**Kick-off memo: table-top wrist exerciser for home rental**

A medical rental firm wants a continuous passive motion machine for the wrist. It bends a relaxed hand up and down after surgery, fracture or stroke. Units go by courier from patient to patient, are dropped and pulled about, and come back to a small depot. We plan 600 a year.

**Use**
- One machine serves the left or right hand of an adult. It supports at least 200 mm of forearm, sloping up 10 to 20 degrees towards the hand.
- The wrist reaches 80 degrees down and 80 up. One cycle covers at least 80 degrees, at up to 8 degrees a second.
- The hand weighs 0.62 kg, centred 90 mm from the wrist. Motion reverses when the wrist resists with 4 N m, and the drive never gives more than 6.8 N m.
- Patients lean on the forearm rest with 200 N.
- It works on an ordinary table without hanging over the edge, takes no more than 550 x 250 mm, and weighs at most 4.5 kg.

**Safety**
- Gaps that close on a finger stay at 25 mm or more, as ISO 13854 asks.
- The patient stops it with the free hand. If that control fails, motion stops.
- It knows the wrist's angle at switch-on, and never restarts by itself after a power cut.

**Depot**
- It runs from the firm's medical supplies: 12 V, 2 A, 5.5 x 2.1 mm barrel plug. It may draw 15 W.
- It is used indoors and dry, and wiped with disinfectant. Fabric that touches skin is changed between patients with hand tools.

**Cost**
The works cost should stay under 450 euros. We are a sheet-metal shop with a small lathe section. There are 10,000 euros for all tools and jigs, and three fitter hours for each machine.

# The design

**What the wrist asks of the drive**

The hand's weight takes little: 0.62 kg x 9.81 x 0.09 m = 0.55 N m. The 4 N m at which motion reverses and the 6.8 N m ceiling size the drive. The speed is low, so power is small.

The other loads are the 200 N lean and the strap that holds the forearm down. I allow 200 N at each end of the strap, pulling inward and up at 4 to 3. The two ends then hold down 2 x 120 = 240 N, which balances 6.8 N m on a lever of only 28 mm.

**Where to put the motor**

A worm gearmotor on the wrist axis is the direct answer. The joint is already about 80 mm from the middle at its outer face, so a 100 mm gearmotor stands out to 180 mm. With half the hand plate, 107 mm, on the other side, that makes 287 mm against the 250 allowed.

A linear actuator behind the forearm rest adds its 205 mm to a machine already 490 mm long. So the actuator lies under the forearm, inside the box that carries it. The box is 250 x 128 x 136 mm with a hollow top. The actuator's motor sits above its tube and reaches about 100 mm above the box's lower edge, and the underside of the hollow is at 103.5 mm.

The bought actuator gives 300 N at 10 mm/s over 100 mm, with end switches and a self-locking screw. At this volume it costs less than a gearbox of our own.

**Covering 180 degrees with a 100 mm stroke**

The rod pushes a cradle through a 68 mm crank. If the crank swept all 180 degrees, its lever would fall to nothing at both ends. I use 94 degrees, where the lever stays between 40 and 68 mm:

- Reversing: 4 / 0.040 = 100 N.
- Ceiling: 6.8 / 0.040 = 170 N, against 300 N for short spells and 100 N without pauses.
- Slowest point: 10 / 68 = 0.147 rad/s, or 8.4 degrees a second.

The hand plate turns on the same axis and locks to the cradle in five notches, at -2, 28, 43, 58 and 84 degrees. The first gives 90 down to 4 up, and the last 4 down to 90 up. A 5 mm spring plunger 25 mm from the axis carries 6.8 / 0.025 = 272 N, or 14 N/mm2 in shear.

**A hand plate for either hand**

The plate is symmetrical, 181 mm long from the axis and 214 mm across its thumb lobes, in 3.04 mm aluminium under a 3 mm pad. Only the far side has the plunger, so a cross-bar must bring the torque there. In steel, 20 x 4.76 mm, it twists about 0.6 degrees between its middle and the far end. Aluminium would twist three times as much. The discs and levers welded to it are steel too.

**The pivot**

Rod and hand together load the axis with at most 170 + 6.8 / 0.09 = 246 N, or 123 N a side. Each side has a stub axle. It turns in a sealed 8 x 16 x 5 ball bearing in a steel cheek, and the cradle turns on it in a plastic bush. The far bush also takes the plunger's reaction, in all up to 85 + 272 = 357 N, or 5 N/mm2. The bearings are bonded with a slow compound, so they come into line before it sets. A dowel fixes the near cheek, and the far cheek has a slot and wide holes, so it stands where the hand plate's width puts it.

**A box from sheet**

A moulded housing this size would spend the whole tooling budget. Laser-cut, folded and welded sheet needs only jigs, and powder coat stands up to wiping. Steel would make shell and stand about 1.7 kg heavier (321 cm3 x 5.2 g/cm3), and the machine would pass 4.5 kg. So shell, walls, base and stand are 5052 aluminium, 1.9 or 2.66 mm thick. The cradle is 6061. Pin and bush holes are reamed in line after welding, because weld pull would spoil them.

**Getting the hand clear of the table**

Standing flat, the box has its wrist axis about 100 mm up, and the 181 mm plate would hit the table. A loose folded stand tilts the box 17 degrees and lifts the axis to 201 mm. Its foot runs forward under the plate. At 90 degrees down the plate's tip then clears the foot by 31 mm. The box's rear feet drop through keyholes in the stand and slide downhill, so it comes off without tools.

**Fingers near the crank**

The crank swings into the open front of the box. The front wall therefore stands 36 mm back, which leaves 26 mm to the rod's lugs at their nearest. The rod passes a slot with 3 mm on each side, behind which two brush strips close the gap. A closed front would have to stand ahead of the crank's whole swing, where the hand plate moves.

**Knowing the angle, and stopping**

An absolute Hall sensor on the near cheek reads a magnet on the hand plate's axle. The limits are thus wrist angles in every notch, with no homing run. The controller works out the lever and turns the torque limits into current limits.

The patient holds a bought radio handset, as a lead would be pulled out. The motor has its supply only while the controller hears the handset and pulses a watchdog.

**Wires that stay still**

No wire reaches the hand plate. The board stands on a tab folded up from the base. The sensor's lead passes the front wall in a strain-relief bush. The actuator's cable has a slack loop behind its swinging end, then a clip. The aerial stands outside, since the metal box would screen it.

**Assembly and depot work**

Housing, base with actuator and board, and yoke with hand plate are built apart, to keep within the fitter hours. The yoke goes on two dowels and four screws. The leads are plugged in, the base is lifted home and screwed, the feet go on, and the rod is pinned to the cradle. For service the same steps run backwards. The clevis pins turn in plastic bushes that can be renewed.

The main bought parts are the actuator, bearings, bushes, plunger, clevis pins, sensor, switch, lamp, socket, handset, aerial, brushes, feet and fasteners.

**Check against the brief**

- Either hand, 200 mm of forearm, slope: met; 247 mm of pad at 17 degrees.
- Reach: the plate reaches 90 down, but its axis lies 25 mm below the pad's face, and so well below the wrist's own, and the hand must slide on the pad as it bends; 80 down with a hand is to be tested. The plate also reaches 90 up, but there its pad stands 28 mm from the box, so a thick hand needs a lower limit; 80 up with such a hand is to be tested. If the hand falls short of 80, the axis must move: up for the first, forward for the second. Above 60 up the plate rises only while a key is held, because it closes on its stops.
- Cycle of 80 degrees: met in four of the five notches, with 90 or more. Missed in the last, where the automatic cycle runs from 4 down to 60 up, or 64 degrees. Once the stops are guarded, it must run on to 80 up: 4 + 80 = 84.
- Speed: not shown. 8.4 degrees a second is only 5% over, at the catalogue's 10 mm/s, and diode and bridge take some of the 12 V. It has to be measured under load, and a faster actuator chosen if it falls short. On the 40 mm lever the rod gives 10 / 40 = 0.25 rad/s, or 14 degrees a second, so the controller must slow it there.
- Reversal at 4 N m: to be tested. It depends on the controller.
- Ceiling of 6.8 N m: missed, as the controller alone holds it. With its current limit wrongly at the full 0.78 A, the rod gives 174 N, or 11.9 N m on the longest lever. A second circuit, with its own reading of current and of the cradle's angle, must cut the motor's supply before 6.8 N m, and the controller's own limit must lie lower still, or a start could trip it. Whether both fit above the 4 N m has to be worked out and tested.
- 200 N lean: to be tested.
- Table area: met; 490 x 227 mm with the plunger pulled. No overhang is needed.
- Mass: met; the estimate is 3.5 kg, and a sum of the pieces comes nearer 3.9.
- Supply: met; the motor takes at most 12 x 0.78 = 9.4 W, and the electronics about 1 W.
- Finger gaps: missed. The cradle comes within 7.5 mm of the cheeks' edges, 9.5 mm of their flanges and 12.5 mm of the plate behind them. The hand plate's edge passes the cheeks' edges at 6.5 mm, and at 90 up at 2 mm. The rod comes within 12 mm of the floor's edge and 14 mm of the stand's deck, and the pad closes on its stops. Load reversal is the only protection there, apart from the held key near the stops. A gaiter, with fixed guards only below the rod, must keep fingers out of all these gaps; whether it folds into 2 mm, and its drag, have to be checked. The plate's tip keeps its distance. On a stand 15 mm lower it could drop to 15 mm from the table with the plunger drawn; as it is, 15 + 15 - 2.7 = 27 mm stay above the stand's foot.
- Stop by the patient or on lost control, angle at switch-on, no restart: to be tested.
- Disinfectant, drops and rough handling: to be tested. The two foam pads touch skin and are glued on, so they must be of a closed-cell foam that can be wiped; the model doesn't name one yet.
- Fabric: met; the forearm and knuckle straps and the finger and thumb elastics all close with hook tape and unthread by hand. Sewn in, the elastics would have to be cut out. The fingers pull at most 6.8 / 0.12 = 57 N on eight runs of elastic, so about 7 N comes on the 4 cm2 of hooks.
- Cost and tooling: not costed; parts, work and jigs have to be priced against the 450 and 10,000 euros before release. Folded sheet, the bought actuator and the absence of moulds serve them.
- Fitter hours: to be tested.

Two more weak spots remain. With no arm in it, the machine would tip at an estimated 30 N on the palm if the stand's foot ended below the wrist axis. The foot therefore ends 104 mm ahead of the axis, past the palm. The stand's deck then has to take the push, and beside its windows it is only two rims of 14 mm. They bend most under the box's front edge, 117 mm behind the palm and 21 mm behind the foot's bend. There the machine's 36 N of weight balances 30 x 0.096 - 36 x 0.021 = 2.1 N m. The rims yield at 5.3 N m, or about (5.3 + 2.1) / 0.117 = 63 N on the palm, which needs a test. The bonded bearings are harder to renew than the bushes.

The model that follows doesn't have the finger guards, the second circuit and the longer cycle yet. They hold up its release.

design.py (build123d, millimetres) builds the pieces and their assembly, and ends with product, the parts list, where each made piece names the folder of its shop programs. Its other words: bodies: what moves as one, the first standing still; joins: how the copies of a body hold; joints: a tree, each at 0 in the pose drawn; after: joints that move first; holds_by: the pair that keeps a setting, or hand, or load; stops: copies that meet at the end of a range; loops: pins that close a linkage; cables: drawn only; order: each copy with the way it comes from, and how far; show: about six seconds of the product at work; beside: lies by the product; bends: pressed aside as the other moves; in_place: wound, tied or threaded where it sits; carries: the load of its use; yearly: how many are made in a year; spec: the ratings, loads, sizes and flows of such a product; drives: what moves each axis; tools: tool points with their payload. Part 1 of 3:

FILE: design.py
"""Wrist continuous passive motion machine on its tilting stand."""
import math

from build123d import *


# Stock sheet, bent at an inside radius of one thickness
SHELL_T = 1.9
SHEET_T = 2.66
CHEEK_T = 3.04
PLATE_T = 4.76
BRIDGE_T = 9.53
PADDLE_T = 3.04
BRACKET_T = 3.04
LEVER_T = 3.04
WELD_GAP = 0.1
TENON_PLAY = 0.2  # of the tabs that locate welded plates in their slots
LEAD_IN = 0.4  # chamfer at the mouths of seats
SET_PLAY = 2  # extra length of the screw slots that take up bending and welding
M3_CLEAR, M4_CLEAR, M5_CLEAR, M5_WIDE = 3.2, 4.5, 5.5, 6.6
M4_CLINCH, M5_CLINCH, STANDOFF_D = 5.4, 6.4, 4.2  # holes for self-clinching parts

# Box: x forward from its rear face, z up from the shell's lower edge
BOX_L, BOX_W, BOX_H = 250, 128, 136
SHELL_CORNER_R = 2.5
TROUGH_SLOPE = 51  # degrees, at the ridges
TROUGH_LAND = 4  # flat between ridge and hollow, for the brake's die
ARM_PAD_T, ARM_PAD_L, ARM_PAD_LAND = 4, 247, 2
PANEL_X, LAMP_Z, ROCKER_Z, JACK_Z = 29, 72, 50, 26
LAMP_HOLE, JACK_HOLE = 6.2, 8.2
BASE_Z, BASE_PLAY = 3, 0.5
BASE_W = BOX_W - 2 * (SHELL_T + BASE_PLAY)
REAR_FLANGE = 23
BASE_SCREW_X, BASE_SCREW_Y = 14, 32
VENT_X, VENT_L, VENT_W, VENT_PITCH, VENTS = 180, 44, 4, 10, 9  # in the base, for the buzzer's sound

# The box's mouth is open, and the rod lugs swing into it. Wall, yoke plate and base stay a finger's 25 mm from the lugs and their pin.
FRONT_X, FRONT_FLANGE, FRONT_SCREW_Y = 214, 33, 54  # the front wall's face, and the flanges that reach forward to the feet
BAY_W, BAY_R, BAY_RELIEF = 76, 6, 1  # the floor is cut away under the rod
ROD_GAP_W, ROD_GAP_Z, ROD_GAP_R = 26, 90, 6  # slot in the front wall: 3 mm beside the rod, and always 25 over rod and tube
BRUSH_BACK_W, BRUSH_BACK_T, BRUSH_L, BRUSH_T, BRUSH_LAP, BRUSH_PLAY = 5, 2.5, 20, 1.2, 5, 0.2  # the strips that close it
YOKE_BAND, YOKE_BAND_R, YOKE_Z = 8, 4, 63  # the yoke plate: a band under the trough, and a tab down each side for a cheek

# Feet: rubber on a steel plate with an M4 stud, each on a spacer that passes the stand's deck
FOOT_Y = 45  # in line with the base's rear screws
FOOT_D, FOOT_SOLE, FOOT_H, FOOT_R = 15, 12.6, 10, 0.9
FOOT_PLATE_D, FOOT_PLATE_T, FOOT_STUD, FOOT_STUD_L = 13, 1.5, 4, 15
SPACER_D, SPACER_BORE, SPACER_L = 8, 4.3, 6

# Strap brackets
BRACKET_PITCH, BRACKET_Z = 64, 113  # the screws
BRACKET_LEG, BRACKET_ARCH, BRACKET_H = 16, 10.5, 32.5  # a leg's width, and heights above the screws
BRACKET_R = 4
BRACKET_SLOT_L, BRACKET_SLOT_W, BRACKET_SLOT_Z = 70, 4, 24.5

# Yoke
PIVOT_X, PIVOT_Z = 303, 90
CHEEK_H = 52
CHEEK_FLANGE, CHEEK_FLANGE_R = 21, 6  # wide enough for the brake's die and the dowel
CHEEK_HOLE, CHEEK_HOLE_X, CHEEK_HOLE_Z = 16, 29.5, 13  # from the pivot
CHEEK_SCREW_Y, CHEEK_SCREW_Z = 52, 19  # where a straight driver passes the bridge
DOWEL_D, DOWEL_L, DOWEL_Y = 4, 6, 48  # ISO 2338
DOWEL_TIGHT, DOWEL_SLIP, DOWEL_SLOT = 3.98, 4.03, 4.2  # its holes in the yoke plate, the near and the far cheek
STOP_X, STOP_W, STOP_TOP, STOP_R = 25, 4.5, 33, 1  # behind the pivot; the hand pad meets it when the paddle stands upright

# Pivot
BEARING_BORE, BEARING_D, BEARING_W = 8, 16, 5  # F688-2RS
BEARING_FLANGE_D, BEARING_FLANGE_T = 18, 1.1
BEARING_RACES = 10.1, 14.4  # the seals lie between these diameters
BEARING_SEAT = 16.1  # room for the compound, in which the two bearings come into line
PIN_D, PIN_SHOULDER = 11.97, 10  # runs in the bush; its shoulder meets the bearing's inner ring only
PIN_INNER_D, PIN_INNER_L = 7.99, 4.8  # slips into the bearing
PILOT_D, PIN_OUTER_D, PIN_OUTER_L = 8, 8.02, 4.5  # pressed into the outer disc
PIN_THREAD, PIN_PITCH = 5, 0.8  # M5, right through
PIN_CHAMFER = 0.4
M4_HEAD, M5_HEAD, SINK_OVER = 8.96, 11.2, 0.1  # ISO 10642 heads, and how much wider their countersinks are

# Cradle: x along its arms, from the pivot
DISC_D = 68
DISC_GAP, DISC_PITCH = 2, 6.3  # from the cheek, and from disc to disc
INDEX_DISC_Y = BOX_W / 2 + DISC_GAP  # inner face
OUTER_DISC_Y = INDEX_DISC_Y + DISC_PITCH
ARM_L, ARM_W = 43, 20
CRADLE_FOOT_X, CRADLE_FOOT_Z, CRADLE_FOOT_L, CRADLE_FOOT_W, CRADLE_FOOT_R = 40, 36.5, 38, 94, 6
CRANK_X, CRANK_Z = 40.5, 55
LUG_BACK, LUG_FRONT, LUG_NOSE, LUG_R = 10, 14, 9, 8  # from the pin
LUG_Y, LUG_HOLE = 10.4, 8  # inner face, and the H7 seat of its bush
LUG_TENON, FOOT_TENON, FOOT_TENON_Y, ARM_TENON = 8, 12, 30, 8  # widths of the tabs
LUG_TENON_ROOM = 1  # the bridge covers the lugs' slots, and their tabs end so far under it
INDEX_R, INDEX_ANGLE = 25, -45  # the plunger's place, from the lever
INDEX_HOLE, INDEX_LEAD_IN = 5.1, 0.3  # reamed
SETTINGS = -2, 28, 43, 58, 84  # paddle to cradle, degrees: the first reaches 90 down

# Paddle: x toward the fingers, from the pivot
LEVER_W, LEVER_Z, LEVER_BACK, LEVER_FRONT, LEVER_BOSS = 24, 15, 29, 55, 24
LEVER_Y = OUTER_DISC_Y + PLATE_T
LEVER_HOLE = 8.5  # lets the reamer through to the disc
PADDLE_Z, HAND_PAD_T = 22, 3  # top of the plate
HEEL = [(0, 32, 14)]  # corners of one half: x, y, radius
NECK_Y, WELD_Y = LEVER_Y - 0.5, LEVER_Y - 5  # under the pad, the plate leaves room for the bearer's upper welds
NECK_X, NECK_STEP_Y = 31, 63
PLATE_NECK = [(NECK_X, NECK_STEP_Y, 0), (NECK_X, WELD_Y, 0), (LEVER_FRONT, WELD_Y, 0)]
PAD_NECK = [(NECK_X, NECK_STEP_Y, 0), (NECK_X, NECK_Y, 0), (LEVER_FRONT, NECK_Y, 0)]
LOBE = [(LEVER_FRONT, 81, 0), (128, 147, 32), (128, 64, 10), (175, 57, 20)]
TIP = (182, 0, 200)
BEARER_X, BEARER_W = 44, 20  # the bar under the plate
BEARER_THREAD, BEARER_PITCH, BEARER_SCREWS = 4, 42, 4  # M4
BEARER_Z = PADDLE_Z - PADDLE_T - PLATE_T  # its underside
SEAT_L, SEAT_Z = 8, 7  # the disc's arm on which it lies, behind the lever
DISC_SLOT_L, DISC_SLOT_W = 42, 13  # lightens the disc behind the lever
BAND_W, BAND_SLOT_L, BAND_SLOT_W = 25, 27, 3.2
RIB_PITCH, RIB_GAP, RIB_GAPS, RIB_H = 2.2, 0.8, 10, 0.2  # the elastic's weave
ELASTIC_T, LOOP_W, LOOP_PITCH, LOOP_RISE = 1, 23, 30, 30
FINGER_X, FINGERS = 120.5, 4
THUMB_X, THUMB_Y, THUMB_ANGLE, THUMB_SAG = 74.5, 71, 18, 7
RETURN_LAP, LAP_GAP = 16, 0.1  # under the plate: the elastics' lap, and the knuckle strap's play
KNUCKLE_X, KNUCKLE_W, KNUCKLE_TOP, KNUCKLE_R = 70, 84, 53, 25
HOOK_TAB_L, HOOK_TAB_W, HOOK_TAB_RUN = 48, 32, 48  # its tongue toward the fingers, and its length along the strap

# Forearm strap
STRAP_W, STRAP_T, HOOK_T = 68, 1.5, 1
STRAP_FOLD_R, STRAP_RISE, STRAP_FOLD_UP = 1.8, 6, 2.7
STRAP_FOLD_Z = BRACKET_Z + BRACKET_SLOT_Z + STRAP_FOLD_UP  # round the bar above the slot
STRAP_KNEE, STRAP_KNEE_R, STRAP_LAND = 38, 8, 2
STRAP_END = 10  # degrees from the crown to the far tail's end
STRAP_SPARE = 6  # the near tail runs on under the far one, and so far past the arch
HOOK_FROM, HOOK_TO, HOOK_FLAP = -14, 18, 14
STITCH_ROWS, STITCH_L, STITCH_W, STITCH_PITCH, STITCH_DEPTH = (5, 8), 3, 0.7, 4, 0.2  # the rows in degrees from the crown

# Stand
TILT = 17
STAND_L, STAND_W, STAND_LEG, STAND_LEAN, STAND_FOOT = 275, 134, 107, 2, 110  # the foot runs forward, past the palm
STAND_X = 1  # its rear edge, ahead of the box's
STAND_EAR_L, STAND_EAR_W, STAND_TOE_R = 10, 6, 8
WINDOW_X, WINDOW_PITCH, WINDOW_L, WINDOW_W, WINDOW_R = 75, 78, 64, 106, 14
KEYHOLE_D, KEYHOLE_W, KEYHOLE_RUN = 16.5, 8.6, 14  # the rear feet drop through and slide downhill under the deck

# Drive
ANCHOR_X, ANCHOR_Z = 44.5, 39  # the actuator's rear pin
ANCHOR_R, ANCHOR_BACK = 10, 18
TOE_L, TOE_ROOT, TOE_TIP = 66, 8, 4  # the lugs run forward as ribs of the base
TENON_L, TENON_X = 16, -4
RATED, PEAK = 4, 6.8  # N m at the wrist: where the controller reverses, and where the H-bridge chops
CRADLE_RANGE = -88, 6  # degrees from the box, for the rod's whole stroke
CRADLE_ANGLE, SETTING = -5, SETTINGS[1]

# Control board, on a tab of the base
TAB_X, TAB_L, TAB_Y, TAB_TOP = 153, 92, 57, 102
RELIEF_W, RELIEF_PAST = 3, 2
BOARD_L, BOARD_W, BOARD_T, BOARD_R, BOARD_Z = 80, 60, 1.6, 3, 46
BOARD_HOLES = 72, 52
STANDOFF_H = 8
XH_PITCH, XH_W, XH_H, XH_MATED, XH_ROW, XH_HOLE = 2.5, 5.75, 7, 9.8, 0.525, 1  # JST XH
SOCKETS = {"supply": (2, 33, -14, 90), "panel": (5, 33, 6, 90), "actuator": (6, -22, 23, 0), "sensor": (3, -1, 23, 0)}  # poles, x, y, angle
COAX_AT, COAX_D, COAX_H, COAX_BASE, COAX_FLOOR, COAX_MATED = (-33, -7), 2, 1.25, 2.6, 0.35, 2.5  # U.FL
CLIP_X, CLIP_Z = 119, 96  # the actuator's cable

# Angle sensor, over the near bearing, and the magnet that it reads
SENSOR_D, SENSOR_H, SENSOR_WELL_D, SENSOR_WELL_H = 22, 11, 18.02, 6.5
SENSOR_EAR_R, SENSOR_EAR_W, SENSOR_EAR_T, SENSOR_EAR_ANGLE, SENSOR_EAR_HOLE, SENSOR_THREAD = 15, 7, 3, 30, 3.4, 3
SENSOR_LEAD_D, SENSOR_LEAD_Z = 5, 7.5
MAGNET_H, MAGNET_AF, MAGNET_COLLAR, MAGNET_L = 4.5, 8, 1, 8

# Split strain-relief bush on the sensor's lead
RELIEF_BUSH_Y, RELIEF_BUSH_Z = -35, PIVOT_Z  # in the front wall
RELIEF_BUSH_HOLE, RELIEF_BUSH_FLATS = 10, 9  # the empty hole passes the sensor's plug, 8.2 x 4.9
RELIEF_BUSH_HEAD, RELIEF_BUSH_HEAD_W, RELIEF_BUSH_HEAD_T = 13, 11.4, 5.6
RELIEF_BUSH_L, RELIEF_BUSH_PANEL = 14, 2  # length in all, and the thickest panel

# Aerial, outside the rear wall
AERIAL_Y, AERIAL_Z, AERIAL_HOLE = 42, 60, 10.2
AERIAL_D, AERIAL_H, AERIAL_THREAD, AERIAL_STUD, AERIAL_LEAD_D = 19, 27, 10, 10, 1.8
AERIAL_NUT_AF, AERIAL_NUT_H = 14, 3

# Panel socket and plug
JACK_FLANGE, JACK_FLANGE_H, JACK_THREAD, JACK_L, JACK_TAG_L, JACK_TAG_X = 10.5, 2, 8, 12, 4.5, 2
BARREL_D, BARREL_BORE, BARREL_L = 5.5, 2.1, 9.5  # DC plug 5.5 x 2.1
PLUG_D, PLUG_GRIP, PLUG_TAIL, PLUG_TAIL_D = 10.5, 19, 12, 7
LEAD_D, LEAD_X = 3.4, 24
LEAD_DOWN, LEAD_END = 185, 215  # where the lead meets the table; the rest of it and the adapter in the wall socket are left out

# Handset
REMOTE_L, REMOTE_W, REMOTE_H, REMOTE_WINDOW = 150, 40, 12, 36
REMOTE_KEY_L, REMOTE_KEY_W, REMOTE_KEY_PITCH, REMOTE_KEY_X = 28, 9, 12.5, 10
REMOTE_AT = 110, 90  # on the table

# Linear actuator
ACTUATOR_STROKE = 100
ACTUATOR_RET = 205  # pin to pin, drawn in; with the stroke added when out
ACTUATOR_BODY = 164  # rear pin to the tube's mouth: the rod's eye stands clear of it, and the lugs stop 30 mm short
ACTUATOR_PIN = 6.1  # pin holes
ACTUATOR_LUG = 20  # rear eye's width and thickness
ACTUATOR_ROD = 20  # rod diameter, also the front eye's thickness
ACTUATOR_TUBE = 33  # tube diameter
ACTUATOR_MOTOR = 38  # motor diameter
ACTUATOR_OFF = 38  # tube's axis to motor's axis
ACTUATOR_CAN = 58  # motor length above the gearbox
ACTUATOR_GEAR = 24  # gearbox height

# Clevis pin, ISO 2341 B
CLEVIS_D = 6  # shank diameter, h11
CLEVIS_L = 40  # length under the head
CLEVIS_HEAD = 10  # head diameter
CLEVIS_K = 2  # head height
CLEVIS_HOLE = 1.6  # cross hole: the nominal size of its split pin
CLEVIS_END = 3.2  # from the cross hole's axis to the pin's end, at least
CLEVIS_CHAMFER = 2  # length of the end's chamfer, at most
CLEVIS_EDGE = 1  # chamfer of the head
WASHER_BORE, WASHER_D, WASHER_T = 6.4, 12, 1.6  # ISO 7089, under the head and under the split pin
WASHER_PLAY = 0.25  # from each washer to its bush's flange

# Split pin, ISO 1234
SPLIT_D = 1.35  # diameter over both legs
SPLIT_L = 12  # length from the eye's foot to the end of the short leg
SPLIT_C = 2.7  # width of the eye
SPLIT_B = 3.2  # height of the eye
SPLIT_A = 2.5  # the long leg beyond the short one
SPLIT_PIN = 6  # diameter of the pin or bolt that it goes through
SPLIT_OPEN = 60  # angle by which each leg is bent

# Flanged plastic bushes
BUSH_BORE = 12  # shaft diameter
BUSH_OD = 14  # housing bore
BUSH_L = 6  # length in all, flange included
BUSH_FLANGE = 20  # flange diameter
BUSH_T = 1  # flange thickness
BUSH_CH = 0.8  # length of the lead-in outside
LUG_BUSH_BORE, LUG_BUSH_FLANGE, LUG_BUSH_CH = 6.04, 12, 0.5  # the small one, for a clevis pin; its bore is E10 once pressed in

# Index plunger
PLUNGER_D = 10  # body's thread
PLUNGER_PITCH = 1  # thread pitch, fine
PLUNGER_PIN = 5  # pin diameter, hardened, -0.02 to -0.05
PLUNGER_TRAVEL = 5  # the pin stands out by, and draws back by
PLUNGER_THREAD = 17  # thread length under the hexagon
PLUNGER_AF = 13  # hexagon across flats
PLUNGER_HEX = 6  # hexagon height
PLUNGER_KNOB = 21  # knob diameter
PLUNGER_KNOBH = 20  # knob height

# Round rocker switch
ROCKER_HOLE = 20  # hole in the panel
ROCKER_BEZEL = 23  # bezel's diameter
ROCKER_LIP = 2  # bezel's height above the panel
ROCKER_PANEL_MIN = 0.8  # thinnest panel
ROCKER_PANEL_MAX = 2.5  # thickest panel
ROCKER_DEPTH = 14  # body behind the panel's front, without terminals
ROCKER_BALL = 16.6  # rocker's diameter
ROCKER_TIP = 10  # rocker's tilt to either side
ROCKER_TABS = [(0, -5.5), (0, 0), (0, 5.5)]  # terminals' places
ROCKER_TAB = 4.8  # terminals' width
ROCKER_TAB_T = 0.8  # terminals' thickness
ROCKER_TAB_L = 8  # terminals' length

# Indicator lamp
LAMP_D = 6  # barrel's thread
LAMP_HEAD = 7.5  # bezel diameter
LAMP_HEADH = 1  # bezel height
LAMP_LENS = 4.6  # lens diameter
LAMP_DOME = 2  # lens stands above the bezel by
LAMP_BARREL = 14  # barrel length behind the bezel
LAMP_AF = 8  # nut across flats
LAMP_NUT = 2  # nut thickness
LAMP_PANEL = SHELL_T  # panel thickness that the nut is drawn for
LAMP_LEAD = 8  # the leads' straight start
LAMP_WIRE = 1.3  # lead diameter, over the insulation

# Nylon P-clip
CLIP_D = 5  # diameter of the cable or bundle that it holds
CLIP_W = 10  # width of the band
CLIP_T = 1.2  # thickness of the band
CLIP_BEND = 1  # inner radius of the upper leg's bend
CLIP_HOLE = 4.4  # screw hole
CLIP_HX = 10.5  # from the cable's axis to the screw
CLIP_END = 15.5  # from the cable's axis to the legs' end


def sin(degrees):
    return math.sin(math.radians(degrees))


def cos(degrees):
    return math.cos(math.radians(degrees))


def tan(degrees):
    return math.tan(math.radians(degrees))


def setback(angle, t):
    """From the sharp outer corner of a bend to where its radius begins."""
    return 2 * t * tan(angle / 2)


class Fold:
    """The middle line of a bent sheet. A step is a straight length, or (angle to the left, inside radius)."""

    def __init__(self, start, heading, t, steps):
        self.t, self.steps = t, steps
        self.stations = [(Vector(*start), heading)]
        for step in steps:
            self.stations.append(self.advance(*self.stations[-1], step))

    def advance(self, at, heading, step, share=1):
        if not isinstance(step, tuple):
            return at + Vector(cos(heading), sin(heading)) * step * share, heading
        angle, radius = step[0] * share, step[1] + self.t / 2
        chord, way = 2 * radius * sin(abs(angle) / 2), heading + angle / 2
        return at + Vector(cos(way), sin(way)) * chord, heading + angle

    def edges(self, left):
        """The line that runs so far to the left of the middle."""
        def beside(at, heading):
            return at + Vector(-sin(heading), cos(heading)) * left

        with BuildLine() as line:
            for station, step in zip(self.stations, self.steps):
                a, b, c = (beside(*self.advance(*station, step, share)) for share in (0, 0.5, 1))
                if isinstance(step, tuple):
                    ThreePointArc(a, b, c)
                else:
                    Line(a, c)
        return line.wire()

    def section(self, skin=0):
        """The sheet, seen along its bends, or only a skin of its left face."""
        sides = self.t / 2, self.t / 2 - (skin or self.t)
        left, right = (self.edges(side) for side in sides)
        with BuildSketch() as section:
            with BuildLine():
                add([left, right])
                for at, heading in (self.stations[0], self.stations[-1]):
                    Line(*[at + Vector(-sin(heading), cos(heading)) * side for side in sides])
            make_face()
        return section.sketch


def rounded(corners):
    """A face through corners (x, y, radius)."""
    with BuildSketch() as face:
        Polygon(*[(x, y) for x, y, _ in corners], align=None)
        for x, y, radius in corners:
            if radius:
                fillet(face.vertices().sort_by_distance((x, y, 0))[0], radius)
    return face.sketch


# The shell: up the near side, over a ridge, through the trough and down the far side
RIDGE_R = 2 * SHELL_T
TROUGH_Y = BOX_W / 2 - RIDGE_R * (1 + sin(TROUGH_SLOPE)) - TROUGH_LAND * cos(TROUGH_SLOPE)
TROUGH_R = TROUGH_Y / sin(TROUGH_SLOPE)
RIDGE = (-90 - TROUGH_SLOPE, SHELL_T)
SHELL = Fold(((SHELL_T - BOX_W) / 2, 0), 90, SHELL_T,
             [BOX_H - RIDGE_R, RIDGE, TROUGH_LAND, (2 * TROUGH_SLOPE, TROUGH_R), TROUGH_LAND, RIDGE, BOX_H - RIDGE_R])
TROUGH_Z = SHELL.stations[3][0].Y + (TROUGH_R + SHELL_T / 2) * cos(TROUGH_SLOPE)  # its centre
ARM_PAD_START = (SHELL.stations[3][0] + Vector(sin(TROUGH_SLOPE), cos(TROUGH_SLOPE)) * (SHELL_T + ARM_PAD_T) / 2
                 + Vector(-cos(TROUGH_SLOPE), sin(TROUGH_SLOPE)) * ARM_PAD_LAND)
ARM_PAD = Fold(ARM_PAD_START, -TROUGH_SLOPE, ARM_PAD_T, [ARM_PAD_LAND, (2 * TROUGH_SLOPE, TROUGH_R - ARM_PAD_T), ARM_PAD_LAND])

FLOOR_Z = BASE_Z + SHEET_T
REAR_WALL, FRONT_WALL = (Fold((t / 2, BOX_H), -90, t, [BOX_H - FLOOR_Z - 2 * t, (90, t), flange - 2 * t])
                         for t, flange in ((SHEET_T, REAR_FLANGE), (SHELL_T, FRONT_FLANGE)))
FRONT_BACK = FRONT_X - SHELL_T  # the front wall's inner face
FRONT_SILL = FLOOR_Z + 2 * SHELL_T + BAY_RELIEF  # its lower edge between the flanges
BASE = Fold((BASE_W / 2, SHEET_T / 2), 180, SHEET_T,
            [BASE_W / 2 + TAB_Y - 2 * SHEET_T, (-90, SHEET_T), TAB_TOP - BASE_Z - 2 * SHEET_T])
CHEEK_REACH = PIVOT_X - BOX_L
CHEEK = Fold((CHEEK_H / 2, CHEEK_T / 2), 180, CHEEK_T,
             [CHEEK_H / 2 + CHEEK_REACH - 2 * CHEEK_T, (-90, CHEEK_T), CHEEK_FLANGE - 2 * CHEEK_T])

# The stand: rear leg, deck, front leg and foot. Its origin is the deck's rear edge.
REAR_BEND, NOSE_BEND, FOOT_BEND = 90 - TILT, 90 + TILT + STAND_LEAN, 90 + STAND_LEAN
STAND_REAR = STAND_LEG * cos(STAND_LEAN) - STAND_L * sin(TILT)
STAND = Fold((SHEET_T / 2 * cos(TILT) - STAND_REAR * sin(TILT), -SHEET_T / 2 * sin(TILT) - STAND_REAR * cos(TILT)), REAR_BEND, SHEET_T, [
    STAND_REAR - setback(REAR_BEND, SHEET_T), (-REAR_BEND, SHEET_T),
    STAND_L - setback(REAR_BEND, SHEET_T) - setback(NOSE_BEND, SHEET_T), (-NOSE_BEND, SHEET_T),
    STAND_LEG + SHEET_T * tan(STAND_LEAN) - setback(NOSE_BEND, SHEET_T) - setback(FOOT_BEND, SHEET_T), (FOOT_BEND, SHEET_T),
    STAND_FOOT - setback(FOOT_BEND, SHEET_T)])

# The forearm strap passes both brackets' slots and folds back over itself; the far tail's hooks close anywhere on the near tail.
# Its origin is its crown's centre.
STRAP_LAYER = 2 * STRAP_FOLD_R + STRAP_T
STRAP_SPAN = 90 - STRAP_KNEE
STRAP_Y = (BOX_W + BRACKET_T - STRAP_LAYER) / 2 - (STRAP_KNEE_R + STRAP_T / 2) * (1 - cos(STRAP_KNEE)) - STRAP_LAND * sin(STRAP_KNEE)
STRAP_R = STRAP_Y / sin(STRAP_SPAN) - STRAP_T / 2
STRAP_Z = (STRAP_FOLD_Z + STRAP_RISE + (STRAP_KNEE_R + STRAP_T / 2) * sin(STRAP_KNEE) + STRAP_LAND * cos(STRAP_KNEE)
           - (STRAP_R + STRAP_T / 2) * cos(STRAP_SPAN))
TAIL_R = STRAP_R + STRAP_LAYER
TUCK = HOOK_T + STRAP_T  # one end of a strap lies so far under the other
UNDER_R = TAIL_R - TUCK
KNEE_SHIFT = STRAP_LAYER * tan(STRAP_KNEE / 2)
NEAR_TAIL = [STRAP_SPARE, (2 * STRAP_SPAN, UNDER_R), STRAP_LAND + KNEE_SHIFT + TUCK / tan(STRAP_KNEE), (STRAP_KNEE, STRAP_KNEE_R),
             STRAP_RISE + KNEE_SHIFT - TUCK / sin(STRAP_KNEE)]
STRAP_TURN = [(180, STRAP_FOLD_R), STRAP_RISE, (-STRAP_KNEE, STRAP_KNEE_R), STRAP_LAND]
FAR_TAIL = [STRAP_RISE, (STRAP_KNEE, STRAP_KNEE_R + STRAP_LAYER), STRAP_LAND, (STRAP_SPAN + STRAP_END, TAIL_R)]
ARM_STRAP = Fold(Vector(sin(STRAP_SPAN), cos(STRAP_SPAN)) * (UNDER_R + STRAP_T / 2) + Vector(cos(STRAP_SPAN), -sin(STRAP_SPAN)) * STRAP_SPARE,
                 180 - STRAP_SPAN, STRAP_T, [*NEAR_TAIL, *STRAP_TURN, (-2 * STRAP_SPAN, STRAP_R), *STRAP_TURN[::-1], *FAR_TAIL])
HOOK_TAPE = Fold(Vector(-sin(HOOK_FROM), cos(HOOK_FROM)) * (TAIL_R - HOOK_T / 2), 180 + HOOK_FROM, HOOK_T,
                 [(HOOK_TO - HOOK_FROM, TAIL_R - HOOK_T), HOOK_FLAP])


def ring(width, over, below):
    """Elastic that comes up through the paddle, runs over the fingers, and laps so far below the plate, where its hooks close."""
    t, radius = ELASTIC_T, WEAVE_R
    run = (width - t + RETURN_LAP) / 2 - radius
    level = PADDLE_Z - PADDLE_T - below - t / 2
    leg = LOOP_RISE - level - radius - t / 2
    turn = (-90, radius)
    return Fold((RETURN_LAP / 2, level), 180, t, [run, turn, leg, *over, leg + t + HOOK_T, turn, run])


FINGER_ARCH = (-180, (LOOP_W - ELASTIC_T) / 2)
WEAVE_R = (LOOP_PITCH - LOOP_W - ELASTIC_T) / 2
WEAVE_DIP = LOOP_RISE - PADDLE_Z + 1
# The elastic is woven through pairs of slots into a loop for each finger.
FINGER_BAND = ring((FINGERS - 1) * LOOP_PITCH + LOOP_W,
                   [FINGER_ARCH] + [WEAVE_DIP, (180, WEAVE_R), WEAVE_DIP, FINGER_ARCH] * (FINGERS - 1), below=WEAVE_R)
THUMB_LOOP = ring(LOOP_W, [FINGER_ARCH], below=THUMB_SAG)

# The knuckle strap runs under the plate and up through both slots. Its near end carries the hook tab, which closes anywhere on its far end.
# That end runs on down inside the near one
KNUCKLE_FLAT = KNUCKLE_W - 2 * KNUCKLE_R - STRAP_T
KNUCKLE_LEG = KNUCKLE_TOP - KNUCKLE_R - 2 * STRAP_T - (PADDLE_Z - PADDLE_T - LAP_GAP)
KNUCKLE_STRAP = Fold((TUCK - KNUCKLE_W / 2, KNUCKLE_TOP - STRAP_T - KNUCKLE_R), 90, STRAP_T, [
    (-90, KNUCKLE_R), KNUCKLE_FLAT - TUCK, (-90, KNUCKLE_R), KNUCKLE_LEG, (-90, STRAP_T), KNUCKLE_W - 3 * STRAP_T, (-90, STRAP_T),
    KNUCKLE_LEG + TUCK, (-90, KNUCKLE_R), (KNUCKLE_FLAT - HOOK_TAB_W) / 2 + HOOK_TAB_RUN])

PLUNGER_AT = (INDEX_R * cos(INDEX_ANGLE), INDEX_R * sin(INDEX_ANGLE))
INDEX_HOLES = [(INDEX_R * cos(INDEX_ANGLE + s), INDEX_R * sin(INDEX_ANGLE + s)) for s in SETTINGS]
LUG_DROP = CRANK_Z - CRADLE_FOOT_Z - PLATE_T
BEARING_Y = BOX_W / 2 - CHEEK_T
PIN_Y = BEARING_Y - BEARING_FLANGE_T + BEARING_W  # its inner shoulder
PIN_L = OUTER_DISC_Y - PIN_Y  # between its shoulders
BRIDGE_X = ARM_L - BRIDGE_T / 2
SIDES = (-1, 1)  # near, far
UP, DOWN = (Align.CENTER, Align.CENTER, Align.MIN), (Align.CENTER, Align.CENTER, Align.MAX)
THUMBS = [Pos(THUMB_X, s * THUMB_Y) * Rot(0, 0, s * THUMB_ANGLE) for s in SIDES]
BRACKET_SCREWS = [BOX_L / 2 + s * BRACKET_PITCH / 2 for s in SIDES]
CHEEK_SCREWS = [(s * CHEEK_SCREW_Y, PIVOT_Z + h * CHEEK_SCREW_Z) for s in SIDES for h in SIDES]
BASE_SCREWS = [(x, s * y) for x, y in ((BASE_SCREW_X, BASE_SCREW_Y), (FRONT_BACK + BASE_SCREW_X, FRONT_SCREW_Y)) for s in SIDES]
FEET = [(x, s * FOOT_Y) for x in (BASE_SCREW_X, BOX_L - BASE_SCREW_X) for s in SIDES]
FLANGE_TOPS = [FLOOR_Z + wall.t for wall in (REAR_WALL, FRONT_WALL) for _ in SIDES]
SENSOR_SCREWS = [(s * SENSOR_EAR_R * cos(SENSOR_EAR_ANGLE), s * SENSOR_EAR_R * sin(SENSOR_EAR_ANGLE)) for s in SIDES]
FLANGE_SCREWS = [(BOX_W / 2 - CHEEK_SCREW_Y, s * CHEEK_SCREW_Z) for s in SIDES]  # from the cheek's outer face and the pivot
FLANGE_DOWEL = (BOX_W / 2 - DOWEL_Y, 0)
PLATE_SCREWS = [(k - (BEARER_SCREWS - 1) / 2) * BEARER_PITCH for k in range(BEARER_SCREWS)]
BOARD_SCREWS = [(a * BOARD_HOLES[0] / 2, b * BOARD_HOLES[1] / 2) for a in SIDES for b in SIDES]


def poles(count):
    return [(k - (count - 1) / 2) * XH_PITCH for k in range(count)]


def make_shell():
    with BuildPart() as shell:
        extrude(Plane.YZ * SHELL.section(), amount=BOX_L, dir=(1, 0, 0))
        fillet(shell.edges().filter_by(Axis.Y).group_by(Axis.Z)[0], SHELL_CORNER_R)
        with BuildSketch(Plane.XZ):  # lamp, rocker and socket in the near side
            for z, d in ((LAMP_Z, LAMP_HOLE), (ROCKER_Z, ROCKER_HOLE), (JACK_Z, JACK_HOLE)):
                with Locations((PANEL_X, z)):
                    Circle(d / 2)
        extrude(amount=BOX_W, mode=Mode.SUBTRACT)
        for side in SIDES:  # clinch nuts for the strap brackets
            with Locations(*[Location((x, side * BOX_W / 2, BRACKET_Z), (-90 * side, 0, 0)) for x in BRACKET_SCREWS]):
                Hole(M5_CLINCH / 2, SHELL_T)
    return shell.part


def shell_inside():
    """The room in the shell, seen along the box."""
    inside = SHELL.edges(-SHELL_T / 2 - WELD_GAP)
    with BuildSketch() as room:
        with BuildLine():
            add(inside)
            Line(inside @ 0, inside @ 1)
        make_face()
    return room.sketch


def wall_blank(fold, nuts):
    room = Plane.YZ * shell_inside()
    with BuildPart() as wall:
        extrude(Plane.XZ * fold.section(), amount=BOX_W / 2, both=True)
        extrude(room, amount=BOX_L, dir=(1, 0, 0), mode=Mode.INTERSECT)
        with Locations(*[(x, y, FLOOR_Z + fold.t) for x, y in nuts]):
            Hole(M4_CLINCH / 2, fold.t)
    return wall.part


def make_rear_wall():
    blank = wall_blank(REAR_WALL, BASE_SCREWS[:2] + FEET[:2])
    with BuildPart() as wall:
        add(blank)
        with BuildSketch(Plane.YZ):
            with Locations((AERIAL_Y, AERIAL_Z)):
                Circle(AERIAL_HOLE / 2)
        extrude(amount=SHEET_T, mode=Mode.SUBTRACT)
    return wall.part


def make_front_wall():
    """It stands back in the box's mouth, and only the rod and the sensor's lead pass it."""
    blank = wall_blank(FRONT_WALL, [(x - FRONT_BACK, y) for x, y in BASE_SCREWS[2:] + FEET[2:]])
    with BuildPart() as wall:
        add(blank)
        with BuildSketch(Plane.YZ):
            with Locations((RELIEF_BUSH_Y, RELIEF_BUSH_Z)):
                Circle(RELIEF_BUSH_HOLE / 2)
                Rectangle(RELIEF_BUSH_FLATS, 2 * RELIEF_BUSH_HOLE, mode=Mode.INTERSECT)
            RectangleRounded(ROD_GAP_W, 2 * ROD_GAP_Z, ROD_GAP_R)
            RectangleRounded(BAY_W, 2 * FRONT_SILL, BAY_RELIEF)
        extrude(amount=FRONT_FLANGE, mode=Mode.SUBTRACT)
        tips = wall.edges().filter_by(Axis.Z).group_by(Axis.X)[-1]
        fillet(tips.filter_by_position(Axis.Y, -BAY_W / 2 - 1, BAY_W / 2 + 1), BRACKET_R)
    return wall.part


def make_yoke_plate():
    """Its x is the box's y, and its y the box's z."""
    room, inner = shell_inside(), BOX_W / 2 - CHEEK_FLANGE
    with BuildSketch() as window:
        Rectangle(2 * inner, BOX_H, align=(Align.CENTER, Align.MIN))
        with Locations((0, TROUGH_Z)):
            Circle(TROUGH_R + SHELL_T + YOKE_BAND, mode=Mode.SUBTRACT)
        fillet(window.vertices().group_by(Axis.Y)[-1], YOKE_BAND_R)
        Rectangle(BOX_W, 2 * YOKE_Z)
    with BuildPart() as plate:
        with BuildSketch() as face:
            add(room)
            add(window.sketch, mode=Mode.SUBTRACT)
            fillet([face.vertices().sort_by_distance((s * inner, YOKE_Z, 0))[0] for s in SIDES], CHEEK_FLANGE_R)
            with Locations(*CHEEK_SCREWS):
                Circle(M5_CLINCH / 2, mode=Mode.SUBTRACT)
        extrude(amount=SHEET_T)
        with Locations(*[(s * DOWEL_Y, PIVOT_Z, SHEET_T) for s in SIDES]):
            Hole(DOWEL_TIGHT / 2, SHEET_T)
    return plate.part


def make_base():
    with BuildPart() as base:
        with BuildSketch():
            Rectangle(BOX_L, BASE_W, align=(Align.MIN, Align.CENTER))
            with Locations((BOX_L, 0)):
                RectangleRounded(2 * (BOX_L - FRONT_X), BAY_W, BAY_R, mode=Mode.SUBTRACT)
            with Locations((TAB_X, -BASE_W / 2)):  # room for the tab, with a relief at each end
                RectangleRounded(TAB_L + 2 * RELIEF_W, BASE_W - 2 * (TAB_Y - 2 * SHEET_T - RELIEF_PAST), RELIEF_W / 3, mode=Mode.SUBTRACT)
            with Locations(*BASE_SCREWS[:2], *FEET[:2]):  # the rear screws take the actuator's thrust
                Circle(M4_CLEAR / 2, mode=Mode.SUBTRACT)
            with Locations(*BASE_SCREWS[2:], *FEET[2:]):
                SlotCenterToCenter(SET_PLAY, M4_CLEAR, mode=Mode.SUBTRACT)
            with Locations((VENT_X, 0)):
                with GridLocations(0, VENT_PITCH, 1, VENTS):
                    SlotOverall(VENT_L, VENT_W, mode=Mode.SUBTRACT)
            with Locations(*[(ANCHOR_X + TENON_X, s * (LUG_Y + PLATE_T / 2)) for s in SIDES]):
                Rectangle(TENON_L + TENON_PLAY, PLATE_T + TENON_PLAY, mode=Mode.SUBTRACT)
        extrude(amount=SHEET_T)
        extrude(Plane.YZ.offset(TAB_X) * BASE.section(), amount=TAB_L / 2, both=True)
        fillet(base.edges().filter_by(Axis.Y).group_by(Axis.Z)[-1], BRACKET_R)
        tips = base.edges().filter_by(Axis.Z).group_by(Axis.X)[-1]
        fillet(tips.filter_by_position(Axis.Y, -BAY_W / 2 - 1, BAY_W / 2 + 1), BAY_R)
        with BuildSketch(Plane.XZ):
            with Locations(*[(TAB_X + x, BOARD_Z - BASE_Z + z) for x, z in BOARD_SCREWS]):
                Circle(STANDOFF_D / 2)
            with Locations((CLIP_X, CLIP_Z - CLIP_HX - BASE_Z)):
                Circle(M4_CLINCH / 2)
        extrude(amount=BOX_W, mode=Mode.SUBTRACT)
    return base.part


def lead_in_holes(places, d, lead_in=LEAD_IN):
    """Holes through a plate of which either face may lie outward."""
    for z, flip in ((PLATE_T, 0), (0, 180)):
        with Locations(*[Location((x, y, z), (flip, 0, 0)) for x, y in places]):
            CounterSinkHole(d / 2, d / 2 + lead_in, PLATE_T, 90)


def make_anchor_lug():
    low = FLOOR_Z - ANCHOR_Z
    with BuildPart() as lug:
        with BuildSketch():
            with BuildLine():
                lean = math.degrees(math.atan2(ANCHOR_BACK - ANCHOR_R, -low))
                nose = CenterArc((0, 0), ANCHOR_R, 0, 180 - lean)
                Polyline(nose @ 1, (-ANCHOR_BACK, low), (TOE_L, low), (TOE_L, low + TOE_TIP), (ANCHOR_R, low + TOE_ROOT), nose @ 0)
            make_face()
            with Locations((TENON_X, low)):
                Rectangle(TENON_L, SHEET_T - TENON_PLAY, align=(Align.CENTER, Align.MAX))
        extrude(amount=PLATE_T)
        lead_in_holes([(0, 0)], LUG_HOLE)
    return lug.part


def make_strap_bracket():
    half, inner = (BRACKET_PITCH + BRACKET_LEG) / 2, (BRACKET_PITCH - BRACKET_LEG) / 2
    side = [(inner, BRACKET_ARCH, BRACKET_R), (inner, 0, 0), (half, 0, 0), (half, BRACKET_H, BRACKET_R)]
    outline = rounded(side + [(-x, y, r) for x, y, r in side[::-1]])
    with BuildPart() as bracket:
        with BuildSketch():
            add(outline)
            with GridLocations(BRACKET_PITCH, 0, 2, 1):
                Circle(BRACKET_LEG / 2)
                Circle(M5_CLEAR / 2, mode=Mode.SUBTRACT)
            with Locations((0, BRACKET_SLOT_Z)):
                SlotOverall(BRACKET_SLOT_L, BRACKET_SLOT_W, mode=Mode.SUBTRACT)
        extrude(amount=BRACKET_T)
    return bracket.part


def cheek_blank():
    """The near one's shape. The origin lies on the pivot, in the outer face."""
    with BuildPart() as cheek:
        extrude(CHEEK.section(), amount=STOP_TOP, both=True)
        with BuildSketch(Plane.XZ):
            Circle(CHEEK_H / 2)
            Rectangle(CHEEK_REACH, CHEEK_H, align=(Align.MAX, Align.CENTER))
            with Locations((-STOP_X, 0)):  # the tab that stops the paddle upright
                RectangleRounded(STOP_W, STOP_TOP, STOP_R, align=(Align.MAX, Align.MIN))
            with Locations(*[(-CHEEK_HOLE_X, s * CHEEK_HOLE_Z) for s in SIDES]):
                Circle(CHEEK_HOLE / 2, mode=Mode.SUBTRACT)
        extrude(amount=-CHEEK_FLANGE, mode=Mode.INTERSECT)
        fillet(cheek.edges().filter_by(Axis.X).group_by(Axis.Y)[-1], CHEEK_FLANGE_R)
        with Locations(Location((0, CHEEK_T, 0), (-90, 0, 0))):
            CounterSinkHole(BEARING_SEAT / 2, BEARING_SEAT / 2 + LEAD_IN, CHEEK_T, 90)
    return cheek.part


def make_near_cheek():
    """Its dowel hole places the whole yoke, and it carries the angle sensor."""
    blank = cheek_blank()
    with BuildPart() as cheek:
        add(blank)
        with Locations(*[Location((-CHEEK_REACH, y, z), (0, -90, 0)) for y, z in FLANGE_SCREWS]):
            Hole(M5_CLEAR / 2, CHEEK_T)
        with Locations(Location((-CHEEK_REACH, *FLANGE_DOWEL), (0, -90, 0))):
            CounterSinkHole(DOWEL_SLIP / 2, DOWEL_SLIP / 2 + LEAD_IN, CHEEK_T, 90)
        with Locations(*[Location((x, CHEEK_T, -y), (-90, 0, 0)) for x, y in SENSOR_SCREWS]):
            Hole(SENSOR_THREAD / 2, CHEEK_T)
    return cheek.part


def make_far_cheek():
    """Its dowel slot and wide holes let it stand where the paddle's width puts it."""
    blank = cheek_blank()
    with BuildPart() as cheek:
        add(blank)
        with BuildSketch(Plane.YZ.offset(-CHEEK_REACH)):
            with Locations(*FLANGE_SCREWS):
                Circle(M5_WIDE / 2)
            with Locations(FLANGE_DOWEL):
                SlotCenterToCenter(M5_WIDE - M5_CLEAR, DOWEL_SLOT)
        extrude(amount=CHEEK_T, mode=Mode.SUBTRACT)
        mirror(about=Plane.XZ, mode=Mode.REPLACE)
    return cheek.part


def make_index_disc():
    with BuildPart() as disc:
        with BuildSketch():
            Circle(DISC_D / 2)
            Rectangle(ARM_L, ARM_W, align=(Align.MIN, Align.CENTER))
            with Locations((ARM_L, 0)):  # notch for the bridge's tab, welded over and dressed flush
                Rectangle(BRIDGE_T, ARM_TENON + TENON_PLAY, align=(Align.MAX, Align.CENTER), mode=Mode.SUBTRACT)
        extrude(amount=PLATE_T)
        lead_in_holes([(0, 0)], BUSH_OD)
        lead_in_holes(INDEX_HOLES, INDEX_HOLE, INDEX_LEAD_IN)
    return disc.part


def make_bridge():
    side = [(CRADLE_FOOT_W / 2, -CRADLE_FOOT_Z, 0), (CRADLE_FOOT_W / 2, -ARM_W / 2, BRACKET_R), (INDEX_DISC_Y, -ARM_W / 2, 0), (INDEX_DISC_Y, ARM_W / 2, 0)]
    outline = rounded(side + [(-x, y, r) for x, y, r in side[::-1]])
    with BuildPart() as bridge:
        with BuildSketch():
            add(outline)
            Rectangle(2 * (INDEX_DISC_Y + PLATE_T), ARM_TENON)
            with Locations(*[(s * FOOT_TENON_Y, -CRADLE_FOOT_Z) for s in SIDES]):
                Rectangle(FOOT_TENON, PLATE_T - TENON_PLAY, align=(Align.CENTER, Align.MAX))
        extrude(amount=BRIDGE_T)
    return bridge.part


def make_cradle_foot():
    with BuildPart() as foot:
        with BuildSketch():
            RectangleRounded(CRADLE_FOOT_L, CRADLE_FOOT_W, CRADLE_FOOT_R)
            with Locations(*[(BRIDGE_X - CRADLE_FOOT_X, s * FOOT_TENON_Y) for s in SIDES]):  # for the bridge
                Rectangle(BRIDGE_T + TENON_PLAY, FOOT_TENON + TENON_PLAY, mode=Mode.SUBTRACT)
            with Locations(*[(BRIDGE_X - CRADLE_FOOT_X, s * (LUG_Y + PLATE_T / 2)) for s in SIDES]):  # for the lugs
                Rectangle(LUG_TENON + TENON_PLAY, PLATE_T + TENON_PLAY, mode=Mode.SUBTRACT)
        extrude(amount=PLATE_T)
    return foot.part


def make_rod_lug():
    outline = rounded([(-LUG_BACK, -LUG_NOSE, LUG_R), (LUG_FRONT, -LUG_NOSE, LUG_R), (LUG_FRONT, LUG_DROP, 0), (-LUG_BACK, LUG_DROP, 0)])
    with BuildPart() as lug:
        with BuildSketch():
            add(outline)
            with Locations((BRIDGE_X - CRANK_X, LUG_DROP)):
                Rectangle(LUG_TENON, PLATE_T - LUG_TENON_ROOM, align=(Align.CENTER, Align.MIN))
        extrude(amount=PLATE_T)
        lead_in_holes([(0, 0)], LUG_HOLE)
    return lug.part


def make_outer_disc():
    """The bearer lies in the corner of its arm."""
    corner, top = BEARER_X - BEARER_W / 2, BEARER_Z + PLATE_T - WELD_GAP
    with BuildPart() as disc:
        with BuildSketch():
            Circle(DISC_D / 2)
            Polygon((0, SEAT_Z), (corner + SEAT_L, SEAT_Z), (corner + SEAT_L, BEARER_Z), (corner, BEARER_Z), (corner, top), (0, top), align=None)
            with Locations((0, LEVER_Z)):
                SlotOverall(DISC_SLOT_L, DISC_SLOT_W, mode=Mode.SUBTRACT)
        extrude(amount=PLATE_T)
        lead_in_holes([(0, 0)], PILOT_D)
        lead_in_holes([PLUNGER_AT], PLUNGER_D)  # M10 x 1
    return disc.part


def make_near_lever():
    with BuildPart() as lever:
        with BuildSketch():
            with Locations(((LEVER_FRONT - LEVER_BACK) / 2, LEVER_Z)):
                SlotOverall(LEVER_FRONT + LEVER_BACK, LEVER_W)
            Circle(LEVER_BOSS / 2)
        extrude(amount=LEVER_T)
        with Locations((0, 0, LEVER_T)):
            CounterSinkHole(LEVER_HOLE / 2, (M5_HEAD + SINK_OVER) / 2, LEVER_T, 90)
    return lever.part


def make_far_lever():
    near = make_near_lever()
    with BuildPart() as lever:
        add(mirror(near, Plane.XZ, mode=Mode.PRIVATE))
    return lever.part


def paddle_face(neck):
    """The hand's outline, the same for left and right, with the slots for the straps."""
    side = HEEL + neck + LOBE
    outline = rounded([(x, -y, r) for x, y, r in side] + [TIP] + side[::-1])
    with BuildSketch() as face:
        add(outline)
        slots = [Pos(FINGER_X, (k - (FINGERS - 1) / 2) * LOOP_PITCH + s * LOOP_W / 2) for k in range(FINGERS) for s in SIDES]
        slots += [thumb * Pos(0, s * (LOOP_W - ELASTIC_T + BAND_SLOT_W) / 2) for thumb in THUMBS for s in SIDES]  # the elastic grips the web between
        with Locations(*slots, *[(KNUCKLE_X, s * KNUCKLE_W / 2) for s in SIDES]):
            SlotOverall(BAND_SLOT_L, BAND_SLOT_W, mode=Mode.SUBTRACT)
    return face.sketch


def make_paddle_plate():
    with BuildPart() as plate:
        extrude(paddle_face(PLATE_NECK), amount=PADDLE_T)
        with Locations(*[(BEARER_X, y, PADDLE_T) for y in PLATE_SCREWS]):
            CounterSinkHole(M4_CLEAR / 2, (M4_HEAD + SINK_OVER) / 2, PADDLE_T, 90)
    return plate.part


def make_bearer():
    """It carries the paddle's torque to the far lever."""
    with BuildPart() as bearer:
        Box(BEARER_W, 2 * LEVER_Y, PLATE_T, align=UP)
        with Locations(*[(0, y) for y in PLATE_SCREWS]):
            Hole(BEARER_THREAD / 2)
    return bearer.part


def make_hand_pad():
    with BuildPart() as pad:
        extrude(paddle_face(PAD_NECK), amount=HAND_PAD_T)
    return pad.part

def make_pivot_pin():
    """A stub axle. The shoulder for the bearing lies on z = 0, and the end for the outer disc points up."""
    inner, journal, outer, c = PIN_INNER_D / 2, PIN_D / 2, PIN_OUTER_D / 2, PIN_CHAMFER
    low, top = -PIN_INNER_L, PIN_L + PIN_OUTER_L
    with BuildPart() as pin:
        with BuildSketch(Plane.XZ):
            Polygon((0, low), (inner - c, low), (inner, low + c), (inner, 0), (PIN_SHOULDER / 2, 0), (journal, journal - PIN_SHOULDER / 2),
                    (journal, PIN_L - c), (journal - c, PIN_L), (outer, PIN_L), (outer, top - c), (outer - c, top), (0, top), align=None)
        revolve(axis=Axis.Z)
        Hole(PIN_THREAD / 2)
    return pin.part


def make_stand():
    toe, heading = STAND.stations[-1]
    ears = Fold(toe, heading + 180, SHEET_T, [STAND_EAR_L])
    with BuildPart() as stand:
        extrude(Plane.XZ * STAND.section(), amount=STAND_W / 2, both=True)
        extrude(Plane.XZ * ears.section(), amount=STAND_W / 2 + STAND_EAR_W, both=True)
        fillet([stand.edges().group_by(Axis.Y)[k].sort_by(Axis.X)[-1] for k in (0, -1)], STAND_TOE_R)
        with BuildSketch():
            with Locations(*[(WINDOW_X + k * WINDOW_PITCH, 0) for k in range(3)]):
                RectangleRounded(WINDOW_L, WINDOW_W, WINDOW_R)  # the front feet hang in the last one
            for x, y in FEET[:2]:
                end = x - STAND_X + (KEYHOLE_W - SPACER_D) / 2  # the spacer bears on the slot's downhill end
                with Locations((end + KEYHOLE_RUN / 2, y)):
                    SlotCenterToCenter(KEYHOLE_RUN, KEYHOLE_W)
                with Locations((x - STAND_X + KEYHOLE_RUN, y)):
                    Circle(KEYHOLE_D / 2)
        extrude(amount=-SHEET_T, mode=Mode.SUBTRACT)
    return stand.part


def band(fold, width):
    """A strip of even width, bent about x."""
    with BuildPart() as strip:
        extrude(Plane.YZ * fold.section(), amount=width / 2, both=True)
    return strip.part


def elastic(fold):
    """The ribs, and the loops for the hooks, are in the weave of the tape as it is bought."""
    strip, skin = band(fold, BAND_W), fold.section(RIB_H)
    with BuildPart() as ribbed:
        add(strip)
        for k in range(RIB_GAPS):
            extrude(Plane.YZ.offset((k - (RIB_GAPS - 1) / 2) * RIB_PITCH) * skin, amount=RIB_GAP / 2, both=True, mode=Mode.SUBTRACT)
    return ribbed.part


def make_arm_pad():
    return band(ARM_PAD, ARM_PAD_L)


def make_arm_strap():
    strip = band(ARM_STRAP, STRAP_W)
    with BuildPart() as strap:
        add(strip)
        for angle in STITCH_ROWS:  # the seam that holds the hook tape
            with Locations(Rot(angle, 0, 0) * Pos(0, 0, TAIL_R + STRAP_T)):
                with GridLocations(STITCH_PITCH, 0, STRAP_W // STITCH_PITCH - 1, 1):
                    Box(STITCH_L, STITCH_W, 2 * STITCH_DEPTH, mode=Mode.SUBTRACT)
    return strap.part


def make_hook_tape():
    return band(HOOK_TAPE, STRAP_W)


def make_knuckle_strap():
    return band(KNUCKLE_STRAP, BAND_W)


def make_finger_band():
    return elastic(FINGER_BAND)


def make_thumb_loop():
    return elastic(THUMB_LOOP)


def make_elastic_hook():
    """Hook tape between the lapped ends of an elastic."""
    with BuildPart() as hook:
        Box(BAND_W, RETURN_LAP, HOOK_T, align=DOWN)
    return hook.part


def make_hook_tab():
    half, nose = HOOK_TAB_W / 2, HOOK_TAB_W / 2 - 1
    with BuildPart() as tab:
        extrude(rounded([(0, -half, 0), (HOOK_TAB_L, -half, nose), (HOOK_TAB_L, half, nose), (BAND_W, half, 0),
                         (BAND_W, HOOK_TAB_RUN - half, 0), (0, HOOK_TAB_RUN - half, 0)]), amount=HOOK_T)
    return tab.part


def make_control_board():
    with BuildPart() as board:
        with BuildSketch():
            RectangleRounded(BOARD_L, BOARD_W, BOARD_R)
            with Locations(*BOARD_SCREWS):
                Circle(M3_CLEAR / 2, mode=Mode.SUBTRACT)
            for count, x, y, angle in SOCKETS.values():
                with Locations(*[Pos(x, y) * Rot(0, 0, angle) * Pos(along, 0) for along in poles(count)]):
                    Circle(XH_HOLE / 2, mode=Mode.SUBTRACT)
        extrude(amount=BOARD_T)
    return board.part


# Bought parts
def make_button_screw(d, length, key):
    """ISO 7380."""
    r, h = 0.95 * d, 0.55 * d
    with BuildPart() as screw:
        with BuildSketch(Plane.XZ):
            with BuildLine():
                dome = ThreePointArc((r, 0.15 * h), (0.74 * r, 0.68 * h), (0.4 * r, h))
                Polyline(dome @ 1, (0, h), (0, -length), (0.38 * d, -length), (d / 2, 0.12 * d - length), (d / 2, 0), (r, 0), dome @ 0)
            make_face()
        revolve(axis=Axis.Z)
        with BuildSketch(Plane.XY.offset(h)):
            RegularPolygon(key / 2, 6, major_radius=False)
        extrude(amount=-0.7 * h, mode=Mode.SUBTRACT)
    return screw.part


def make_countersunk_screw(d, length, head, key):
    """ISO 10642."""
    with BuildPart() as screw:
        with BuildSketch(Plane.XZ):
            Polygon((0, 0), (0, -length), (0.4 * d, -length), (d / 2, 0.1 * d - length), (d / 2, (d - head) / 2), (head / 2, 0), align=None)
        revolve(axis=Axis.Z)
        with BuildSketch():
            RegularPolygon(key / 2, 6, major_radius=False)
        extrude(amount=-0.44 * d, mode=Mode.SUBTRACT)
    return screw.part


def make_blanking_screw(length=4, key=5):
    with BuildPart() as screw:
        Cylinder(PLUNGER_D / 2, length, align=DOWN)
        chamfer(screw.edges().filter_by(GeomType.CIRCLE), 0.5)
        with BuildSketch():
            RegularPolygon(key / 2, 6, major_radius=False)
        extrude(amount=-length / 2, mode=Mode.SUBTRACT)
    return screw.part


def make_clinch_nut(d, shank, body, height=2):
    with BuildPart() as nut:
        Cylinder(body / 2, height, align=UP)
        Cylinder(shank / 2, 0.9, align=DOWN)
        Hole(d / 2)
    return nut.part


def make_standoff(d=3):
    with BuildPart() as standoff:
        Cylinder(STANDOFF_D / 2, STANDOFF_H, align=UP)
        Hole(d / 2)
    return standoff.part


def make_thin_nut(d=PLUNGER_D, flats=16, height=5):
    """ISO 4035."""
    with BuildPart() as nut:
        with BuildSketch():
            RegularPolygon(flats / 2, 6, major_radius=False)
            Circle(d / 2, mode=Mode.SUBTRACT)
        extrude(amount=height)
    return nut.part


def make_foot():
    with BuildPart() as foot:
        Cone(FOOT_SOLE / 2, FOOT_D / 2, FOOT_H, align=DOWN)
        fillet(foot.edges().group_by(Axis.Z)[0], FOOT_R)
        Cylinder(FOOT_PLATE_D / 2, FOOT_PLATE_T, align=DOWN, mode=Mode.SUBTRACT)
    return foot.part


def make_foot_stud():
    with BuildPart() as stud:
        Cylinder(FOOT_STUD / 2, FOOT_STUD_L, align=UP)
        chamfer(stud.edges().group_by(Axis.Z)[-1], LEAD_IN)
        Cylinder(FOOT_PLATE_D / 2, FOOT_PLATE_T, align=DOWN)
    return stud.part


def make_spacer():
    with BuildPart() as spacer:
        Cylinder(SPACER_D / 2, SPACER_L, align=UP)
        Hole(SPACER_BORE / 2)
    return spacer.part


def make_dowel():
    """ISO 2338."""
    with BuildPart() as dowel:
        Cylinder(DOWEL_D / 2, DOWEL_L, align=UP)
        chamfer(dowel.edges().filter_by(GeomType.CIRCLE), LEAD_IN)
    return dowel.part


def make_relief_bush(play=0.1, barb=0.5, lead_in=0.9, slit=0.3):
    """Two hinged halves that close on the lead and snap into the wall, whose outer face lies on z = 0."""
    tail, neck, r = RELIEF_BUSH_L - RELIEF_BUSH_HEAD_T, RELIEF_BUSH_PANEL + play, RELIEF_BUSH_HOLE / 2
    with BuildPart() as bush:
        Cylinder(r - play, neck, align=DOWN)
        with Locations((0, 0, -tail)):
            Cone(r - lead_in, r + barb, tail - neck, align=UP)
        Box(2 * RELIEF_BUSH_HOLE, RELIEF_BUSH_FLATS - 2 * play, 2 * RELIEF_BUSH_L, mode=Mode.INTERSECT)
        with BuildSketch():
            Circle(RELIEF_BUSH_HEAD / 2)
            Rectangle(RELIEF_BUSH_HEAD, RELIEF_BUSH_HEAD_W, mode=Mode.INTERSECT)
        extrude(amount=RELIEF_BUSH_HEAD_T)
        fillet(bush.faces().sort_by(Axis.Z)[-1].edges(), 0.8)
        Hole(SENSOR_LEAD_D / 2)
        for side, z in ((1, -tail), (-1, -0.35 * tail), (1, 0.4 * RELIEF_BUSH_HEAD_T)):  # the ridges between these bend and grip the lead
            with Locations((0, side * barb, z)):
                Cylinder(SENSOR_LEAD_D / 2, 0.4 * tail, align=UP, mode=Mode.SUBTRACT)
        Box(2 * RELIEF_BUSH_HOLE, slit, tail, align=DOWN, mode=Mode.SUBTRACT)
        Box(RELIEF_BUSH_HEAD, slit, RELIEF_BUSH_HEAD_T, align=(Align.MAX, Align.CENTER, Align.MIN), mode=Mode.SUBTRACT)  # the other side is the hinge
    return bush.part


def make_brush(side):
    """Its back is stuck to the wall at x = 0. The bristles reach the slot's middle, and are drawn parted round the rod."""
    bristles = (BRUSH_BACK_T + BRUSH_T) / 2
    rod_z = ANCHOR_Z + (FRONT_BACK - bristles - ANCHOR_X) * ROD.Z / ROD.X
    height = ROD_GAP_Z + BRUSH_LAP - FRONT_SILL
    with BuildPart() as brush:
        with BuildSketch(Plane.YZ.offset(-bristles)):
            with Locations((side * (BRUSH_L / 2 + BRUSH_PLAY), FRONT_SILL)):
                Rectangle(BRUSH_L, height, align=(Align.CENTER, Align.MIN))
            with Locations((0, rod_z)):
                Circle(ACTUATOR_ROD / 2 + BRUSH_PLAY, mode=Mode.SUBTRACT)
        extrude(amount=BRUSH_T)
        with Locations((0, side * (BRUSH_L + BRUSH_BACK_W / 2), FRONT_SILL)):
            Box(BRUSH_BACK_T, BRUSH_BACK_W, height, align=(Align.MAX, Align.CENTER, Align.MIN))
    return brush.part
